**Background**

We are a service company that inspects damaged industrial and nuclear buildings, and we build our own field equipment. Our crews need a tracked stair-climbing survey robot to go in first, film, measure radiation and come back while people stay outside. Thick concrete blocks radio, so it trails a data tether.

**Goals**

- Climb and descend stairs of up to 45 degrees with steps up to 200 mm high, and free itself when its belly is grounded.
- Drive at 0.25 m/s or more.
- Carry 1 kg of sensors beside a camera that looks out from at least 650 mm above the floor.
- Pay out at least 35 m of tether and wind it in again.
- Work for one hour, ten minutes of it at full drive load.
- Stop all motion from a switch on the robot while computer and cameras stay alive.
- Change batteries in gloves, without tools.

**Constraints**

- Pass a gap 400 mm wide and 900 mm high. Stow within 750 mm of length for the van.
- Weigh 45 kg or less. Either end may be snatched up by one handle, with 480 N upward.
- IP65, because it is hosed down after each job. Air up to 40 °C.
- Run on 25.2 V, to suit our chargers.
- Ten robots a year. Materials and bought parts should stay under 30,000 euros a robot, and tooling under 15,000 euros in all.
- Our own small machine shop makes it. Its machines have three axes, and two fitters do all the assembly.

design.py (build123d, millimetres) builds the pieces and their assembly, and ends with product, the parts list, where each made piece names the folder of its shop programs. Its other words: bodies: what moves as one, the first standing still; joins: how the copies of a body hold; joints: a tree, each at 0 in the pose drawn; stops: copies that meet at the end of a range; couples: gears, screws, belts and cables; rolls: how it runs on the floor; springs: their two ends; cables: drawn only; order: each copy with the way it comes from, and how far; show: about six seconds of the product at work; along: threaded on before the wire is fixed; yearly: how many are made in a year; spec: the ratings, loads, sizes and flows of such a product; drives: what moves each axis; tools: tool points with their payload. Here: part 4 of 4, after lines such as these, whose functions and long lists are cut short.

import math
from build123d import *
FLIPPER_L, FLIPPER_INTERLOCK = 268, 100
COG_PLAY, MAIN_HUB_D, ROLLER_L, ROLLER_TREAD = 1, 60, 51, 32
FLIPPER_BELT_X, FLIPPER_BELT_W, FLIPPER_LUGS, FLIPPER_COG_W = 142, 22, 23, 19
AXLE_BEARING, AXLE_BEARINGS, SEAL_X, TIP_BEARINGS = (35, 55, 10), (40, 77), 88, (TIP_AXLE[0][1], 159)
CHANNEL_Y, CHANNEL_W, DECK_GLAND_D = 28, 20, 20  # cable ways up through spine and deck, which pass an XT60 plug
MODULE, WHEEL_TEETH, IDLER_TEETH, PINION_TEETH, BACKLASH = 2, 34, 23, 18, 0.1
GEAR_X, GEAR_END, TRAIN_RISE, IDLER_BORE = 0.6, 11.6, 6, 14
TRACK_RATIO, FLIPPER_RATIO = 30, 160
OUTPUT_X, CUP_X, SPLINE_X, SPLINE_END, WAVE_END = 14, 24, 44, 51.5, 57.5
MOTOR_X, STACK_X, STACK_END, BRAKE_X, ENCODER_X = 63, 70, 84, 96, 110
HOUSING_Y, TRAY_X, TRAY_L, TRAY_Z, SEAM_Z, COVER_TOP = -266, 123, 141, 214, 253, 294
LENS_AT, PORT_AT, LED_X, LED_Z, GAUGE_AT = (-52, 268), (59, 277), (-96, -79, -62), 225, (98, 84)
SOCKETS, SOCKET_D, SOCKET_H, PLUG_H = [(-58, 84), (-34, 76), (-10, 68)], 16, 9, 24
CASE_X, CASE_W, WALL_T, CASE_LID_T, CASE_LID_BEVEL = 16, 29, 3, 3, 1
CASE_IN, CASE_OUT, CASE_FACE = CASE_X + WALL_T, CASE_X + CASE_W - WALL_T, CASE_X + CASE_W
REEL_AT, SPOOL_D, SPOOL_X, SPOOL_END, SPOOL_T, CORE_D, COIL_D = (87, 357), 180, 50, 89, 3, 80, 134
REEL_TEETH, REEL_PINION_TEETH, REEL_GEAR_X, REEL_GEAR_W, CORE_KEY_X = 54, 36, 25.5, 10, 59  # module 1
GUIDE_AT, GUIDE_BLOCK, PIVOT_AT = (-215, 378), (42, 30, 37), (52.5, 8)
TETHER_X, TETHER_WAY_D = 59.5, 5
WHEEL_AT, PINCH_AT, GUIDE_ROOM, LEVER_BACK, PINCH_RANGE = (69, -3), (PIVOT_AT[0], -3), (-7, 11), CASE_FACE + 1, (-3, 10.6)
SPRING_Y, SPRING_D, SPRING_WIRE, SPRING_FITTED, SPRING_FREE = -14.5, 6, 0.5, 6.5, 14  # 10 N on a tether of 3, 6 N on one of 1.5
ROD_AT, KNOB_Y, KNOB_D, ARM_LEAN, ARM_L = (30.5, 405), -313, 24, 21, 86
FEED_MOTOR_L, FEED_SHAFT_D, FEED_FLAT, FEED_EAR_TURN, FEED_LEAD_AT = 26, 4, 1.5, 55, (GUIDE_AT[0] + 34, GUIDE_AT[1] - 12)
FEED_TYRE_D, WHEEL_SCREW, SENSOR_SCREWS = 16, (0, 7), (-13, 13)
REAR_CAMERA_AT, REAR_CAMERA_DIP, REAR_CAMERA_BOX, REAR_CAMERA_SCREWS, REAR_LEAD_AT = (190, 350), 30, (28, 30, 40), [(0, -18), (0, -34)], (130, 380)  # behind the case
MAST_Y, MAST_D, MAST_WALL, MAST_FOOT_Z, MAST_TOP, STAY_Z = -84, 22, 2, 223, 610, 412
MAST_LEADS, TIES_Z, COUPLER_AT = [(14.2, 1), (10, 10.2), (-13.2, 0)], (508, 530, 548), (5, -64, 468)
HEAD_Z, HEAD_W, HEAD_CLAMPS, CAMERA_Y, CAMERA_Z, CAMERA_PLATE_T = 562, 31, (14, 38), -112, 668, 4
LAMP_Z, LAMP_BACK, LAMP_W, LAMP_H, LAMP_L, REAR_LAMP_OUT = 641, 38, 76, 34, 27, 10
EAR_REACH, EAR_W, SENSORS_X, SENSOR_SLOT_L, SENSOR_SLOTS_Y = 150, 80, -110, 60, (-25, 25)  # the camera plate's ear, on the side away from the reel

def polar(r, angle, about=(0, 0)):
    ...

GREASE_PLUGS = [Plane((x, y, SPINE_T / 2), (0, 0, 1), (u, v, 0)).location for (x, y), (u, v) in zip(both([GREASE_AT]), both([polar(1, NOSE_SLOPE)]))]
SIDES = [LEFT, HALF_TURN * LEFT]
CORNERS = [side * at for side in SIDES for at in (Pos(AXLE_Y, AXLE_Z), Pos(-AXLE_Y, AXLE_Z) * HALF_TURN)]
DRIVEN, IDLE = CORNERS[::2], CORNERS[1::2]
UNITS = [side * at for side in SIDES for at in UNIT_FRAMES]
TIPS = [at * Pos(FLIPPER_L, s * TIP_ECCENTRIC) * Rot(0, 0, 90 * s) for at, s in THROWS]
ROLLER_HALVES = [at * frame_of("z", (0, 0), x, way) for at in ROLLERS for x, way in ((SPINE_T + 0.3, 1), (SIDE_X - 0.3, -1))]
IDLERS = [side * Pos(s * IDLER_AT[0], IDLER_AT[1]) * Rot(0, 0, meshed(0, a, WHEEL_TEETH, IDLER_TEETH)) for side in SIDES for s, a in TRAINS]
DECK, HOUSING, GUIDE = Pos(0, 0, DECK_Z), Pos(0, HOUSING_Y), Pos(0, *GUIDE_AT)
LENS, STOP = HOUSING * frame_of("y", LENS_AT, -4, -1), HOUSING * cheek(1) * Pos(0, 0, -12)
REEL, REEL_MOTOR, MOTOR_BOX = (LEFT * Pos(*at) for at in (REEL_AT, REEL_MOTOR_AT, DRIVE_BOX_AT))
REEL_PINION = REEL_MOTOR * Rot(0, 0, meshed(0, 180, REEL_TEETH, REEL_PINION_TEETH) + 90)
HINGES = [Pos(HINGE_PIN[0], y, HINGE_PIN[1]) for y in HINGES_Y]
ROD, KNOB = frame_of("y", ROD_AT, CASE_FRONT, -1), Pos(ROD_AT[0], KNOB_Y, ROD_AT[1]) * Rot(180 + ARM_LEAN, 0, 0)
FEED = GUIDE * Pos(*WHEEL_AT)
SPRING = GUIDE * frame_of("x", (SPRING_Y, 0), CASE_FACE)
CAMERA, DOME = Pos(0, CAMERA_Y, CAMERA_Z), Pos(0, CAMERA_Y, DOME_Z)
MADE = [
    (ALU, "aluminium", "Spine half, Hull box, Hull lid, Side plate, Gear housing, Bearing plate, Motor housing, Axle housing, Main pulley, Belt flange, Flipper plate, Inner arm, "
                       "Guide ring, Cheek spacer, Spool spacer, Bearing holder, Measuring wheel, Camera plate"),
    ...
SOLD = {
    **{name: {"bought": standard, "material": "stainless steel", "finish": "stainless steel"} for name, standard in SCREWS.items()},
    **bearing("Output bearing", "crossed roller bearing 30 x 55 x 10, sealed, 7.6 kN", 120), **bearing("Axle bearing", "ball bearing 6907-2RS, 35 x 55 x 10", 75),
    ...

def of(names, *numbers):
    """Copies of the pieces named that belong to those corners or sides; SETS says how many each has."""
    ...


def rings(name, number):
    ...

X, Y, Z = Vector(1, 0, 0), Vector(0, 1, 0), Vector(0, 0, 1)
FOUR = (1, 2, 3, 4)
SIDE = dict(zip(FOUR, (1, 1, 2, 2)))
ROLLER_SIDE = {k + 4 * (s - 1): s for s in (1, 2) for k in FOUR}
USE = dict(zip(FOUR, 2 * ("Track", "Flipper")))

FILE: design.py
AXLE = {k: f"{'Drive' if USE[k] == 'Track' else 'Idle'} axle-{SIDE[k]}" for k in FOUR}
WHEEL = dict(zip(FOUR, ("left track", "left front wheel", "right track", "right rear wheel")))
PAIR = dict(zip(FOUR, ("rear flippers", "front flippers", "front flippers", "rear flippers")))
ALONG = dict(zip(FOUR, (Y, -Y, -Y, Y)))
OUTWARD = {1: X, 2: -X}
MOVED = {k: WHEEL[k] if USE[k] == "Track" else PAIR[k] for k in FOUR}

FLIPPER_PIECES = ("Flipper hub, Hub key, Flipper plate, Hub screw, Shaft bolt, Inner arm, Arm screw, Slide block, Block screw, Tip axle, Tip bearing inner ring, Tip shim, Tip cap, "
                  "Cap screw, Flipper belt, Flipper cord ply, Hub dowel, Cheek spacer, Root bearing outer ring")
BODIES = {
    "hull": ["Spine half-1"],
    **{PAIR[2 * s]: of("Flipper shaft, Flipper gear, Flipper gear key", s) + of(FLIPPER_PIECES, *[k for k in FOUR if PAIR[k] == PAIR[2 * s]]) for s in (1, 2)},
    **{WHEEL[k]: [AXLE[k]] + of("Axle bearing inner ring, Circlip, Inner bush, Outer bush, Main pulley, Pulley key, Belt flange, Root pulley, Pulley sleeve, Pulley screw, Shaft O-ring", k)
       + of("Root bearing inner ring", k) + of("Guide ring, Ring screw", 2 * k - 1) + (of("Track gear, Track gear key", SIDE[k]) if USE[k] == "Track" else []) for k in FOUR},
    **{f"tip pulley {k}": of("Tip pulley, Tip bearing outer ring", k) + of("Guide ring, Ring screw", 2 * k) for k in FOUR},
    **{f"top roller {k}": [f"Top roller-{k}"] for k in ROLLER_SIDE},
    **{f"idler {k}": of("Idler gear, Idler bush", k) for k in FOUR},
    **{f"pinion {k}": of("Pinion shaft, Output bearing inner ring, Cup screw", k) + of(f"{USE[k]} flexspline", SIDE[k]) for k in FOUR},
    **{f"rotor {k}": of("Rotor shaft, Motor rotor, Rotor bearing inner ring, Brake disc, Encoder magnet, Wave generator washer, Wave generator screw", k)
       + of(f"{USE[k]} wave generator", SIDE[k]) for k in FOUR},
    "reel": of("Reel axle, Reel gear, Rotary joint rotor, Spool spacer, Spool core, Fibre splice, Splice cover, Spool cap, Spool bolt, Tether coil")
    + of("Reel key, Reel bearing inner ring, Spool flange, Spool screw", 1, 2),
    "reel motor": of("Reel motor shaft, Reel pinion, Pinion set screw"),
    "measuring wheel": of("Measuring wheel, Feed tyre, Wheel set screw, Feed motor shaft"),
    "pinch lever": of("Pinch lever, Pinch pin"),
    "pinch roller": of("Pinch roller, Pinch tyre"),
    "stop lever": of("Stop lever"),
    "guide arm": of("Guide rod, Sensor magnet, Guide knob, Guide arm, Guide eye"),
    "case lid": of("Case lid") + of("Hinge moving leaf", 1, 2, 3) + of("Hinge screw", 2),
    "camera pan": of("Camera yoke"),
    "camera tilt": of("Camera block"),
}


def hinge(name, frame, level=0, axis=X, parent="hull", **more):
    return {"name": name, "type": "hinge", "on": parent, "moves": name, "at": (frame * Pos(0, 0, level)).position, "axis": axis, **more}


JOINTS = [
    *[hinge(WHEEL[k], CORNERS[k - 1], AXLE_BEARINGS[1]) for k in FOUR],
    # the controller lets a pair fold past FLIPPER_INTERLOCK only while the other stands within it
    hinge("front flippers", IDLE[0], axis=-X, range=[-180, 180]), hinge("rear flippers", IDLE[1], range=[-180, 180]),
    *[hinge(f"tip pulley {k}", TIPS[k - 1], FLIPPER_BELT_X + FLIPPER_BELT_W / 2, parent=PAIR[k]) for k in FOUR],
    *[hinge(f"top roller {k}", ROLLER_HALVES[k - 1], ROLLER_L / 2) for k in ROLLER_SIDE],
    *[hinge(f"idler {k}", IDLERS[k - 1], GEAR_END / 2) for k in FOUR],
    *[hinge(f"pinion {k}", UNITS[k - 1], OUTPUT_X + 5) for k in FOUR],
    *[hinge(f"rotor {k}", UNITS[k - 1], STACK_X) for k in FOUR],
    hinge("reel", REEL, CASE_OUT), hinge("reel motor", REEL_MOTOR, CASE_X),
    hinge("measuring wheel", FEED, axis=Z), hinge("pinch lever", GUIDE * Pos(*PIVOT_AT), axis=Z, range=PINCH_RANGE, holds_by="load"),
    hinge("pinch roller", GUIDE * Pos(*PINCH_AT), axis=Z, parent="pinch lever"),
    hinge("stop lever", STOP, axis=-STOP.z_axis.direction, range=[0, 90], holds_by=of("Stop switch, Stop lever")),
    hinge("guide arm", ROD, axis=Y, holds_by="load"),
    hinge("case lid", HINGES[1], axis=-Y, range=[0, 95], holds_by=["Hinge fixed leaf-2", "Hinge moving leaf-2"]),
    hinge("camera pan", DOME, axis=Z, range=[-180, 180]), hinge("camera tilt", DOME, axis=-X, parent="camera pan", range=[-20, 90]),
]

COUPLES = [
    *[{"follows": f"idler {k}", "drive": MOVED[k], "ratio": (1 if MOVED[k] == "front flippers" else -1) * WHEEL_TEETH / IDLER_TEETH,
       "between": [f"Idler gear-{k}", f"{USE[k]} gear-{SIDE[k]}"]} for k in FOUR],
    *[{"follows": f"pinion {k}", "drive": f"idler {k}", "ratio": -IDLER_TEETH / PINION_TEETH, "between": of("Pinion shaft, Idler gear", k)} for k in FOUR],
    *[{"follows": f"rotor {k}", "drive": f"pinion {k}", "ratio": -(TRACK_RATIO if USE[k] == "Track" else FLIPPER_RATIO),
       "between": of(f"{USE[k]} wave generator, {USE[k]} flexspline", SIDE[k]), "unit": True} for k in FOUR],
    *[{"follows": WHEEL[k + 1], "drive": WHEEL[k], "between": of("Main pulley", k + 1, k), "belt": f"Main belt-{SIDE[k]}"} for k in (1, 3)],
    *[{"follows": f"top roller {k}", "drive": WHEEL[2 * s - 1], "between": [f"Top roller-{k}", f"Main pulley-{2 * s - 1}"], "belt": f"Main belt-{s}"} for k, s in ROLLER_SIDE.items()],
    *[{"follows": f"tip pulley {k}", "drive": WHEEL[k], "between": of("Tip pulley, Root pulley", k), "belt": f"Flipper belt-{k}"} for k in FOUR],
    {"follows": "reel motor", "drive": "reel", "ratio": -REEL_TEETH / REEL_PINION_TEETH, "between": of("Reel pinion, Reel gear")},
]



def put(copies, way=None, travel=120, **more):
    return {"put": of(copies) if isinstance(copies, str) else copies, **({"from": way, "travel": travel} if way else {}), **more}


def aside(name, steps, way=None, travel=120):
    """A group that is built on the bench and then fitted."""
    return [{"group": name, "steps": steps}, put([f"@{name}"], way, travel)]


def drive_unit_steps(k):
    out, reducer_part = OUTWARD[SIDE[k]], lambda part: of(f"{USE[k]} {part}", SIDE[k])
    return [
        put(of("Gear housing", k)), put(rings("Output", k), -out), put(of("Pinion shaft", k), -out), put(reducer_part("flexspline"), out), put(of("Cup screw", k), out),
        put(reducer_part("circular spline"), out),
        *aside(f"rotor set {k}", [
            put(of("Rotor shaft", k)), put(of("Motor rotor", k), -out), put(rings("Rotor", 2 * k - 1), -out), put(rings("Rotor", 2 * k), out),
            put(of("Bearing plate", k), -out), put(reducer_part("wave generator"), -out), put(of("Wave generator washer", k), -out),
            put(of("Wave generator screw", k), -out), put(of("Encoder magnet", k), out)], out),
        *aside(f"stator set {k}", [put(of("Motor housing", k)), put(of("Motor stator", k), -out)], out),
        *[put(of(names, k), out) for names in ("Spline screw", "Brake body, Brake disc", "Brake screw", "Encoder", "Encoder screw")]]


def axle_steps(k):
    out = OUTWARD[SIDE[k]]
    return [put(of("Axle housing", k)), put(rings("Axle", 2 * k - 1), -out), put(rings("Axle", 2 * k), out), put(of("Shaft seal", k), out), put([AXLE[k]], out),
            put([f"Circlip-{2 * k - 1}"], -out), put(of("Inner bush", k), -out), put(of("Shaft O-ring", k), out), put(of("Outer bush", k), out),
            put(of("Pulley key", k), ALONG[k]), *[put(of("Track gear key", SIDE[k]), path=[ALONG[k] * 3.6, -out * 40])] * (USE[k] == "Track")]


def spine_steps():
    """The gears go into the right half, with thrust washers between the two trains; the bare left half closes over them."""
    def idlers(*numbers):
        return [step for k in numbers for step in aside(f"idler gear {k}", [put(of("Idler gear", k)), put(of("Idler bush", k), X)], X)]

    def shaft(s):
        keys = [put([key], way * ALONG[2 * s]) for key, way in zip(of("Flipper gear key", s), (1, -1))]
        return aside(f"flipper shaft {s}", [put(of("Flipper shaft", s)), *keys, put(of("Flipper gear", s), OUTWARD[s], 180)], X, 200)

    return [put(of("Spine half", 2)), put(of("Idler pin, Spine dowel", 1, 2), X), *box_steps(2), *axle_units(2), put(of("Track gear", 2), X), put(of("Axle washer", 1), X), *shaft(1),
            *shaft(2), put(of("Axle washer", 2), X, 200), put(of("Track gear", 1), X, 200),
            put(of("Idler washer", 1), X), *idlers(3, 4), put(of("Idler washer", 2), X), *idlers(1, 2), put(of("Idler washer", 3), X),
            *aside("left hull half", [put(of("Spine half", 1)), *box_steps(1)], X, 200), *[put(of("Spine screw, Seam screw", s), OUTWARD[s]) for s in (1, 2)], *axle_units(1),
            *[put([plug], (side * at).z_axis.direction, 30) for s, side in zip((1, 2), SIDES) for plug, at in zip(of("Grease plug", s), GREASE_PLUGS)]]


def box_steps(s):
    out = OUTWARD[s]
    return [put(of("Deck dowel", s), Z), put(of("Box dowel", s), out), put(of("Hull box", s), out), put(of("Box screw", s), -out)]


def axle_units(s):
    out, pair = OUTWARD[s], (2 * s - 1, 2 * s)
    return [*[step for k in pair for step in aside(f"axle unit {k}", axle_steps(k), out, 180)], put(of("Axle housing screw", *pair), out)]


def drive_steps(s):
    out, pair = OUTWARD[s], (2 * s - 1, 2 * s)
    return [put(of("Output shim", *pair), out), *[step for k in pair for step in aside(f"drive unit {k}", drive_unit_steps(k), out)],
            *[put(of(name, *pair), out) for name in ("Unit screw", "Servo drive", "Servo drive screw")],
            *[put(of(name, s), out) for name in ("Standoff", "Drive board", "Drive board screw")]]


def belt_steps(use, k, out):
    inlays = [put(of("Belt facing", k)), put(of("Main cord ply", k), out)] if use == "Main" else [put(of("Flipper cord ply", k))]
    return aside(f"{use.lower()} belt {k}", [*inlays, put(of(f"{use} belt", k), in_place="poured")], out, 170)


def track_steps(s):
    out, pair = OUTWARD[s], (2 * s - 1, 2 * s)
    rollers = of("Top roller", *pair)
    return [
        put(of("Lid gasket", s), out), *aside(f"hull lid {s}", [put(of("Hull lid", s)), put(of("Lid nut", s), -out)], out), put(of("Lid screw", s), out),
        put(of("Glide tape", s), -Z), put(of("Slide rail", *pair), -Z), put(of("Rail screw", *pair), -Z),
        *[put(of(name, *pair), out, 170) for name in ("Roller axle", "Roller stud", "Main pulley")], put(rollers[::2], out), put([f"Circlip-{2 * k}" for k in pair], out),
        # the slack lower run is bowed down by 5, so that its cogs pass the outer rail
        *belt_steps("Main", s, out), put(rollers[1::2], out), put(of("Side plate", s), out), put(of("Side plate screw", s) + of("Roller nut", *pair), out)]


def flipper_steps(k):
    out, (inner_block, outer_block) = OUTWARD[SIDE[k]], of("Slide block", k)
    # No press force crosses the balls: the first bearing is pushed to the axle's collar by its inner ring, and its outer ring lies on a ring anvil as the pulley goes on.
    # The second is pushed by both rings at once, with the axle's collar and the pulley's face on a stepped anvil.
    tip = [put(of("Tip axle", k)), put(rings("Tip", 2 * k - 1), out), put(of("Tip pulley", k), out), put(rings("Tip", 2 * k), out), put(of("Tip shim", k), out)]
    arm = [put(of("Inner arm", k)), put(rings("Root", k), -out), put(of("Belt flange", k), -out), *aside(f"tip {k}", tip, out), put(of("Arm screw", k), -out),
           put([inner_block], out), put(of("Cheek spacer", k), out)]
    return [*[put([key], way * ALONG[k], 20) for key, way in zip(of("Hub key", k), (1, -1))], *aside(f"flipper arm {k}", arm, out),
            *[put(of(names, k), out) for names in ("Root pulley", "Pulley sleeve", "Pulley screw", "Flipper hub", "Hub dowel")], *belt_steps("Flipper", k, out),
            put([outer_block], out), *[put(of(name, 2 * k - 1, 2 * k), out) for name in ("Guide ring", "Ring screw")],
            *[put(of(names, k), out) for names in ("Flipper plate", "Hub screw, Shaft bolt", "Tip cap", "Cap screw")], put(of("Block screw", k), -out, 60)]


TRAY_STEPS = [put("Housing tray"), put("Status lamp", path=[Y * 16, Z * 6, Y * 26, Z * 60]), put("Grommet", Y), put("Power board, Computer", Z), put("Board screw, Housing gasket", Z)]
COVER_STEPS = [
    put("Housing cover"), put("Front camera, Front lens", -Y), put("Microphone", -Y), put("Start button", -X - Y), put("Button nut", X + Y, 25),
    put("Switch seal", X - Y), put("Stop switch, Stop lever", X - Y), put("Switch nut", Y - X, 25), put("Gauge seal", Z), put("Charge gauge, Gauge bar", Z), put("Gauge nut", -Z),
    put("Mast socket, Trunk socket", -Z), put("Loudspeaker, Socket nut", Z)]
CASE_STEPS = [
    put("Inner wall"), *aside("case nose", [put("Case nose"), *[put(name, Y) for name in ("Guide bush", "Guide rod", "Sensor magnet", "Angle sensor", "Sensor screw")]], X),
    put("Case post, Media converter, Dosimeter, Reel driver, Bearing holder", X), put("Wall screw, Case unit screw, Holder screw", -X),
    put(of("Case grommet", 2), -X), put("Rear camera, Rear lens", -X), put("Rear camera screw", X),
    put(rings("Reel", 1), X), put("Reel motor, Reel motor shaft", -X), put("Mast stay", -X), put("Reel motor screw, Stay screw", X), put("Reel pinion", X),
    put("Pinion set screw", REEL_PINION.x_axis.direction, 30),
    *aside("reel axle", [put("Reel axle"), put("Reel key", Y), put("Reel gear", -X)], X), put("Rotary joint rotor, Rotary joint stator", -X),
    put("Drive box", -X), put("Drive box screw", X),
    *aside("outer wall", [
        put("Outer wall"), put("Case grommet", X), put(of("Bearing holder", 2), -X), put(of("Holder screw", 2), X), put(rings("Reel", 2), -X),
        *aside("tether guide", [put("Guide block"), put("Fairlead", -Y), put("Entry eyelet", Y), *aside("tyred wheel", [put("Measuring wheel"), put("Feed tyre", -Z)], -X),
                                put("Feed motor, Feed motor shaft", -Z), put("Feed motor screw", -Z), put("Wheel set screw", -X),
                                *aside("pinch lever", [put("Pinch lever"), *aside("tyred roller", [put("Pinch roller"), put("Pinch tyre", Z)], X), put("Pinch pin", Z)], -X),
                                put("Pinch screw", Z), put("Pinch nut", -Z), put("Pinch spring", -X)], X),
        put("Guide screw", -X)], X),
    put(of("Wall screw", 2), X), put("Case lid", Z), *[put(of("Hinge fixed leaf, Hinge moving leaf", k), Z) for k in (1, 2, 3)],
    put("Hinge screw", -X), put(of("Hinge screw", 2), Z), put("Spool spacer", X), put(of("Reel key", 2), Y),
    *aside("spool", [put("Spool core"), put("Spool flange", -X), put("Spool screw", -X)], X),
    # the tether is spliced to the rotary joint's pigtail before the cover goes on, and is then wound on by the reel's own motor
    put("Fibre splice", X), put("Splice cover", X), put(of("Spool flange", 2), X), put(of("Spool screw", 2), X), put("Spool cap", X), put("Spool bolt", X), put("Tether coil", in_place="wound")]
HEAD_STEPS = [
    put("Mast head"), put("Camera plate", Z), put("Head screw", Z), *[put(of("Lamp body, Lamp bezel, Lamp emitter", k), way) for k, way in ((1, -Y), (2, Y))], put("Lamp screw", Z),
    put("Camera body, Camera dome, Camera yoke, Camera block", Z), put("Camera screw", -Z), put("Camera sleeve", Z, 140),
    *[put([f"Sleeve screw-{k}"], way) for k, way in zip(FOUR, (X, Y, -X, -Y))]]
DECK_STEPS = [
    put("Deck"), put("Handle, Eye bolt, Mast foot", Z), put("Handle screw", Z), put("Mast foot screw", -Z),
    put(of("Battery cradle", 1, 2), Z), put(of("Cradle screw", 1, 2), Z), put("Heat bridge", Z), put("Bridge screw", -Z), put("Converter pad, Computer pad", Z),
    *aside("housing tray", TRAY_STEPS, Z), put("Tray screw", -Z), *aside("reel case", CASE_STEPS, Z), put("Case foot screw", -Z)]
ORDER = [
    *spine_steps(), *drive_steps(1), *drive_steps(2), *aside("deck", DECK_STEPS, Z), put("Deck screw", Z, 300),
    put("Deck gland", path=[Z * 60, -X * 150]),  # each sits on its trunk, whose plugs are fed down to the drive board before the lid is shut
    *track_steps(1), *track_steps(2), *[step for k in FOUR for step in flipper_steps(k)], put("Mast", Z, 240), put("Mast set screw", -X, 20),
    *aside("camera head", HEAD_STEPS, Z), put("Head clamp screw", X),
    {"group": "housing cover", "steps": COVER_STEPS}, put(["@housing cover"], path=[Z * 30, -Y * 200]), put("Cover screw", -Z, 60),
    *[put([f"Cover screw-{s + 2}"], path=[Z * 60, OUTWARD[s] * 120]) for s in (1, 2)],  # from either side, under the sensors' ear
    put("Mast plug, Trunk plug", Z), *aside("guide arm and knob", [put("Guide knob"), put("Guide arm", KNOB.z_axis.direction), put("Guide eye", KNOB.z_axis.direction)], -Y),
    put(of("Battery", 1, 2), Z, 250), put(of("Battery hood", 1, 2), Z, 250), *[put(of("Battery plug", s), path=[Y * 12, -Z * 15, OUTWARD[s] * 120]) for s in (1, 2)],
    put(of("Battery strap", 1, 2) + of("Cable tie"), in_place="tied"), put("Mast coupler", -X)]

# Glue on a round seat is retaining compound. Screws in metal have thread locker.
JOINS = [
    *[[f"{a}-{k}", f"{b}-{k}", how] for k in FOUR for a, b, how in (
        ("Motor stator", "Motor housing", "glue"), ("Motor rotor", "Rotor shaft", "glue"), ("Encoder magnet", "Rotor shaft", "glue"),
        ("Roller stud", "Roller axle", "glue"), ("Output bearing outer ring", "Gear housing", "press"),
        ("Output bearing inner ring", "Pinion shaft", "press"), ("Idler bush", "Idler gear", "press"), ("Shaft seal", "Axle housing", "press"),
        ("Root bearing inner ring", "Belt flange", "press"), ("Root bearing outer ring", "Inner arm", "press"), ("Flipper belt", "Flipper cord ply", "overmould"))],
    *[[ring, f"{seat}-{k}", "press"] for k in FOUR for names, seat in (
        ("Rotor bearing inner ring", "Rotor shaft"), ("Axle bearing outer ring", "Axle housing"), ("Tip bearing inner ring", "Tip axle"), ("Tip bearing outer ring", "Tip pulley"),
        ("Hub dowel", "Flipper hub"))
      for ring in of(names, k)],
    *[[part, AXLE[k], "press"] for k in FOUR for part in of("Axle bearing inner ring, Inner bush, Outer bush", k)],
    *[[f"{a}-{s}", b.format(s), how] for s in (1, 2) for a, b, how in (
        ("Flipper gear", "Flipper shaft-{}", "glue"), ("Glide tape", "Hull box-{}", "glue"),
        ("Deck dowel", "Spine half-{}", "press"), ("Idler pin", "Spine half-2", "press"), ("Spine dowel", "Spine half-2", "press"),
        ("Reel bearing inner ring", "Reel axle-1", "glue"), ("Reel bearing outer ring", "Bearing holder-{}", "press"),
        ("Battery strap", "Battery cradle-{}", "tie"))],
    *[[tie, "Mast-1", "tie"] for tie in of("Cable tie")],
    *[[f"Main belt-{s}", inlay, "overmould"] for s in (1, 2) for inlay in of("Main cord ply, Belt facing", s)],
    *[[lamp, "Housing tray-1", "glue"] for lamp in of("Status lamp")],
    *[[part, "Housing cover-1", "glue"] for part in of("Front camera, Microphone, Loudspeaker, Start button, Mast socket, Trunk socket")],  # bedded in sealant
    *[[gland, "Deck-1", "glue"] for gland in of("Deck gland")], ["Housing tray-1", "Heat bridge-1", "glue"],  # bedded in sealant
    ["Reel gear-1", "Reel axle-1", "press"], ["Guide bush-1", "Case nose-1", "press"], ["Pinch tyre-1", "Pinch roller-1", "press"], ["Feed tyre-1", "Measuring wheel-1", "press"],
    *[[part, f"{seat}-{s}", "press"] for s in (1, 2) for name, seat in (("Lid nut", "Hull lid"), ("Box dowel", "Spine half")) for part in of(name, s)],
    *[[*of(pair), "glue"] for pair in ("Sensor magnet, Guide rod", "Guide knob, Guide rod", "Guide arm, Guide knob", "Fairlead, Guide block", "Entry eyelet, Guide block",
                                      "Fibre splice, Spool core", "Converter pad, Heat bridge", "Computer pad, Heat bridge")],
]


def cable(d, *points, finish="black rubber"):
    """A cable through points of the hull, or of the body named before a point's coordinates."""
    spots = [Vector(p[-3:]) for p in points]
    legs = [(b - a).normalized() for a, b in zip(spots, spots[1:])]
    ways = [(a + b).normalized() for a, b in zip(legs[:1] + legs, legs + legs[-1:])]
    return {"d": d, "finish": finish, "through": [[p[0] if len(p) > 3 else "hull", spot, way] for p, spot, way in zip(points, spots, ways)]}


def hull_cables(s):
    """In one hull box: supply, signal, motor, brake and encoder leads of its two drive units."""
    leads = []
    for e in (1, -1):
        for d, *points in (
                (5, (62, 31, 93), (63, 31, 106), (54, 31, 121), (35, 31, 121), (26, 31, 106), (27, 31, 94)),
                (3.5, (54, 10, 43), (70, 9, 46), (82, 19, 38), (70, 30, 27), (46, 27, 27), (31, 22, 36), (28, 16, 50)),
                (6, (26, 41, 94), (29, 41, 115), (50, 41, 127), (70, 42, 112), (80, 47, 88), (90, 65, 72), (91, 79, 70)),
                (2.5, (54, 44, 56), (80, 48, 58), (100, 62, 60), (103, 76, 60)),
                (2.5, (28, 36, 50), (31, 35, 36), (46, 33, 28), (76, 42, 34), (100, 58, 46), (111, 74, 64), (111, 87, 69))):
            leads.append(cable(d, *[(s * x, e * y, z) for x, y, z in points]))
    return leads


def socket_point(k, z):
    return SOCKETS[k][0], HOUSING_Y + SOCKETS[k][1], COVER_TOP + z


def trunk(s, k, *over):
    """From its plug on the housing through the deck and the spine to one drive board: two cores of 2.5 mm2 and four of 0.5."""
    channel = -s * CHANNEL_Y
    return cable(9, socket_point(k, PLUG_H - 4), socket_point(k, PLUG_H + 8), *over, (0, channel, 238), (0, channel, 226), (0, channel, 176), (0, channel, 158),
                 (s * 12, 0.85 * channel, 136), (s * 42, 0.3 * channel, 126), (s * 64, 0, 102))


def battery_lead(s, *inside):
    return cable(7, *[(s * x, y, z) for x, y, z in ((74, 4, 273), (70, 6, 252), (54, 2, 232), (52, -24, 222), (52, -104, 238), (52, -118, 238), (52, -132, 238))], *inside)


def core_fibre(*points):
    """Buffered fibre in the spool core, by radius, angle and level."""
    return cable(0.9, *[("reel", x, *polar(r, angle, REEL_AT)) for r, angle, x in points], finish="yellow plastic")


def mast_lead(k, *heights):
    return [(MAST_LEADS[k][0], MAST_Y + MAST_LEADS[k][1], z) for z in heights]


CABLES = [
    *hull_cables(1), *hull_cables(-1),
    trunk(1, 2, (-12, -186, 350), (-15, -160, 356), (-20, -130, 336), (-25, -84, 296), (-10, -42, 270)),
    trunk(-1, 1, (-34, -178, 350), (-35, -152, 356), (-36, -120, 336), (-38, -60, 300), (-12, 12, 272)),
    battery_lead(1, (63, -153, 239), (85, -168, 239)), battery_lead(-1, (-30, -152, 234), (20, -151, 229), (48, -155, 234), (67, -168, 239)),
    # leads to the cover lie in loops, so that it can be laid on the front handle with all of them plugged in
    cable(6, socket_point(2, -9), (-10, -212, 267), (6, -242, 263), (44, -250, 259), (72, -226, 250), (85, -200, 239)),
    cable(6, socket_point(1, -9), (-34, -204, 266), (-16, -242, 255), (26, -244, 251), (56, -226, 251), (67, -200, 239)),
    cable(3, (80, -228, 272), (66, -208, 272), (60, -180, 270), (80, -167, 266), (102, -182, 260), (98, -206, 250), (94, -220, 237)),
    cable(3, (-87, -235, 272), (-76, -214, 270), (-74, -178, 262), (-40, -166, 256), (10, -176, 256), (38, -212, 254), (47, -234, 233)),
    cable(3, (-52, -238, 268), (-48, -220, 260), (-20, -208, 249), (20, -206, 251), (24, -184, 251), (-10, -184, 248), (-48, -182, 248), (-61, -172, 239)),
    cable(3, (59, -256, 277), (54, -240, 275), (20, -234, 274), (-30, -226, 276), (-84, -212, 262), (-92, -190, 254), (-62, -180, 254), (-42, -172, 239)),
    cable(3, (29, -216, 280), (32, -206, 270), (52, -184, 266), (16, -167, 264), (-4, -180, 256), (-8, -200, 242), (-20, -214, 227)),
    cable(3, (98, -182, 284), (100, -172, 270), (108, -176, 252), (111, -196, 246), (108, -222, 243), (98, -235, 241), (86, -235, 233)),
    cable(3, socket_point(0, -9), (-58, -190, 268), (-66, -216, 250), (-40, -235, 248), (0, -226, 246), (14, -196, 245), (18, -168, 235)),
    cable(3, socket_point(0, -9), (-64, -186, 270), (-72, -212, 256), (-94, -223, 250), (-109, -200, 248), (-98, -178, 248), (-80, -172, 239)),
    *[cable(1.5, (x, -262, LED_Z), (x, -252, LED_Z), (x + 8, -239, LED_Z + 1)) for x in LED_X],
    cable(3, (16, -233, 236), (6, -230, 243), (-6, -226, 239), (-10, -224, 227)), cable(3, (31, -235, 233), (20, -241, 243), (-6, -240, 241), (-16, -234, 227)),
    cable(6, socket_point(0, PLUG_H - 4), socket_point(0, PLUG_H + 6), (-54, -160, 346), (-36, -110, 358), (-20, -56, 380), (2, -53, 412),
          (4, -61, 440), (5, -64, 464), (5, -64, 486), *mast_lead(1, 502, *TIES_Z, 553), (14, -60, 570), (30, -70, 610), (34, -108, 642), (34, CAMERA_Y, CAMERA_Z)),
    *[cable(4, (5, -64, 484), *climb, (34 + s * 10, -82, 570), (27, CAMERA_Y + s * 8, 616), (26, CAMERA_Y + s * 26, LAMP_Z - 2), (26, CAMERA_Y + s * back, LAMP_Z))
      for s, back, climb in ((1, LAMP_BACK + REAR_LAMP_OUT, [(-7, -71, 496), *mast_lead(2, 503, *TIES_Z, 552), (-9, -96, 557), (8, -100, 557), (32, -94, 559)]),
                             (-1, LAMP_BACK, mast_lead(0, 502, *TIES_Z, 553)))],
    cable(3, (63, -234, 234), (48, -222, 244), (20, -190, 244), (-6, -174, 247), (-23, -172, 239)),
    cable(7, (63, -234, 235), (54, -216, 244), (38, -190, 245), (30.5, -160, 242), (30.5, -134, 232), (30.5, -120, 232), (30.5, -100, 231), (30, -84, 231), (30, -70, 238)),
    cable(4, (30, -70, 238), (30, -50, 226), (30, 40, 226), (30, 60, 250), (30, 74, 256)),
    cable(4, (28, 90, 287), (28, 76, 302), (23, 66, 322), (10, 65, 327), (-60, 56, 328), (-80, 49, 334), (-84, 44, 350), (-72, 42, 359)),
    cable(2, (-30, 87, 357), (-44, 87, 354), (-50, 87, 338), (-24, 68, 324), (8, 60, 326), (22, 59, 324), (28, 40, 292), (28, 3, 278), finish="yellow plastic"),
    cable(3, (24, -50, 372), (24, -50, 294)),
    cable(3, (30.5, -216, 405), (30, -190, 396), (30, -150, 362), (30, -60, 318), (34, 50, 304), (34, 74, 274)),
    cable(3, (2, 155, 370), (-2, 143, 375), (-30, 136, 370), (-56, 130, 365), (-68, 126, 375), (-58, 124, 386), (-36, 124, 386), *[(x, *REAR_LEAD_AT) for x in (4, 12, 20, 25)],
          (33, 130, 366), (34, 128, 328), (34, 105, 313), (32, 60, 314), (24, 8, 314), (24, -8, 306), (24, -10, 294)),
    cable(3, (69, -207, 344), (68, -194, 347), (62, -184, 360), *[(x, *FEED_LEAD_AT) for x in (52, 47, 41, 37)], (34, -150, 356), (34, -60, 312), (38, 50, 300), (36, 74, 268)),
    cable(3, (64, 72, 423), (60, -180, 381), *[(TETHER_X, y, GUIDE_AT[1]) for y in (-194, -216, -238)], (58.8, -246, 376.5), (56.5, -251, 371), (44, -260, 344),
          ("guide arm", 32, -268, 318), ("guide arm", ROD_AT[0], -277, 311), ("guide arm", ROD_AT[0], -286, 307.5), finish="#d9c9c2 plastic"),
    core_fibre((0, 0, 24), (0, 0, 54), (4, 180, 66), (10, 190, 73), (11, 250, 79), (11, 320, 84), (12, 30, 85.5), (14.2, 70, 85.5), (19.5, 106, 85.5), (26, 135, 85), (32, 165, 76),
               (35, 195, 65), (35, 222, 60), (32, 231.3, 60)),
    core_fibre((41, 225, 85.5), (39.5, 197, 85.5), (35.5, 172, 85.5), (31, 140, 81), (30, 90, 75), (31, 40, 69), (34, -10, 63), (35, -42, 60), (32, -51.3, 60)),
]

SHOW_RUN = 300

product = {
    "name": "Tracked stair-climbing survey robot",
    "yearly": 10,
    "pieces": {**{name: {"folder": name.lower().replace(" ", "_"), "material": material, "finish": finish} for material, finish, names in MADE for name in names.split(", ")}, **SOLD},
    "bodies": BODIES,
    "joins": JOINS,
    "joints": JOINTS,
    "stops": [{"joint": "case lid", "at": 0, "between": of("Case lid, Outer wall")}, *[{"joint": "pinch lever", "at": at, "between": of("Pinch lever, Outer wall")} for at in PINCH_RANGE]],
    "springs": [{"copy": "Pinch spring-1", "from": ["hull", SPRING.position], "to": ["pinch lever", (SPRING * Pos(0, 0, SPRING_FITTED)).position]}],
    "couples": COUPLES,
    "drives": [
        # 0.42 N m x 30 x 34/18 at 72%, 3,700 rpm; flippers 0.42 N m x 160 x 34/18 at 57%, peak and speed limited by the servo drive
        # peak torque is allowed for 3 s; standing up on the flippers' tips takes 81 N m for less than that
        *[{"joint": MOVED[k], "by": of("Motor stator, Motor rotor", k), "brake": True,
           **({"rated": 17, "peak": 45, "speed": 390} if USE[k] == "Track" else {"rated": 72, "peak": 110, "speed": 30})} for k in FOUR],
        {"joint": "reel", "by": of("Reel motor, Reel motor shaft"), "rated": 1.2, "peak": 2, "speed": 800},
        {"joint": "measuring wheel", "by": of("Feed motor, Feed motor shaft"), "rated": 0.04, "peak": 0.06, "speed": 2400},
        {"joint": "camera pan", "by": of("Camera body, Camera yoke"), "rated": 0.1, "peak": 0.2, "speed": 100},
        {"joint": "camera tilt", "by": of("Camera yoke, Camera block"), "rated": 0.1, "peak": 0.2, "speed": 100}],
    "tools": [{"on": "Camera plate-1", "at": (CAMERA * Pos(SENSORS_X, 0)).position, "payload_kg": 1}],
    "rolls": {"along": [0, -1, 0], "wheels": [[WHEEL[k], f"Main pulley-{k}"] for k in (1, 3)]},
    # Supply rails
    #   25.2 V, 60 A: both batteries in parallel on XT60 plugs; their own plugs are the main disconnect.
    #   25.2 V, a 30 A fuse and a trunk to each drive board, whose relay feeds two servo drives: 12 A at rated torque, 27 A at peak.
    #   25.2 V ENABLE, 5 A fuse, through the stop relay and the stop switch: safe-torque-off inputs and brakes (1 A each), and behind diodes the servo drives' logic and the reel driver (3 A).
    #   25.2 V ON, 4 A fuse, latched by the start button and let go by the computer: both converters, and the charge gauge through 0.5 A.
    #   12 V 5 A converter, 2.2 A used: dome camera and switched lamps by the mast lead, media converter, rear camera and dosimeter by the case lead.
    #   5 V 4 A converter, 2.4 A used: start button's lamp and computer, and from it front camera, microphone, loudspeaker and status lamps.
    # Stop
    #   Either contact of the stop switch takes ENABLE away: the drives lose their torque and the brakes close, whatever the motors feed back.
    #   The servo drives' logic goes off with it; when they fall silent on CAN, the computer halts the dome camera's pan and tilt.
    #   The stop relay stays out until the start button is pressed. The servo drives' logic then starts and reports the motor rail: if that stays at full voltage,
    #   a contact is welded and the start is barred. Otherwise the computer switches COIL on at the operator's command; each drive board precharges its rail from COIL,
    #   and closes its relay by itself once the rail is within 4 V, after 0.6 s. On a shorted rail the relay stays open, with 2.7 W in a resistor of 5 W.
    # Drives
    #   Each hull box has one trunk (supply, ENABLE, relay coil and CAN) to its drive board, which feeds two servo drives and switches two brakes.
    #   CAN runs from the computer over the power board to both trunks and the case lead; when the link is lost, the servo drives brake.
    #   The Ethernet pairs go on to the computer from the mast socket and from the case lead's plug. The case lead forks at the media converter's plug.
    #   Each servo drive has a supply lead, a signal lead (CAN, logic supply, ENABLE, brake release), a motor lead with Hall sensors and thermistor, and an encoder lead.
    #   The reel driver has the reel motor and the feed motor with their encoders, and the guide arm's angle sensor. Paying out, the feed motor pulls and the reel holds
    #   back with 2 N; winding in, they change roles. The fairlead lies beside the arm's eye, so a taut tether draws the arm aside and a slack one lets it hang.
    #   The tether's fibre runs through the reel axle and the rotary joint to the media converter.
    "cables": CABLES,
    "order": ORDER,
    "show": [
        {"move": {"front flippers": 45, "rear flippers": 45, "camera pan": -60}, "seconds": 1.5},
        {"move": {"roll": -SHOW_RUN, "reel": math.degrees(2 * SHOW_RUN / COIL_D), "measuring wheel": math.degrees(2 * SHOW_RUN / FEED_TYRE_D), "camera tilt": 30}, "seconds": 1.5},
        {"move": {"front flippers": FLIPPER_INTERLOCK, "rear flippers": FLIPPER_INTERLOCK, "camera pan": 130}, "seconds": 2.5},
        {"move": {"front flippers": 0, "rear flippers": 0, "roll": 0, "reel": 0, "measuring wheel": 0, "camera pan": 0, "camera tilt": 0}, "seconds": 4}],
    "spec": {"grams": 45000, "volts": 25.2, "ip": 65, "loads": [{"joint": "front flippers", "newton_metres": 110}, {"on": "Handle-1", "newtons": 480, "way": [0, 0, 1]}]},
}
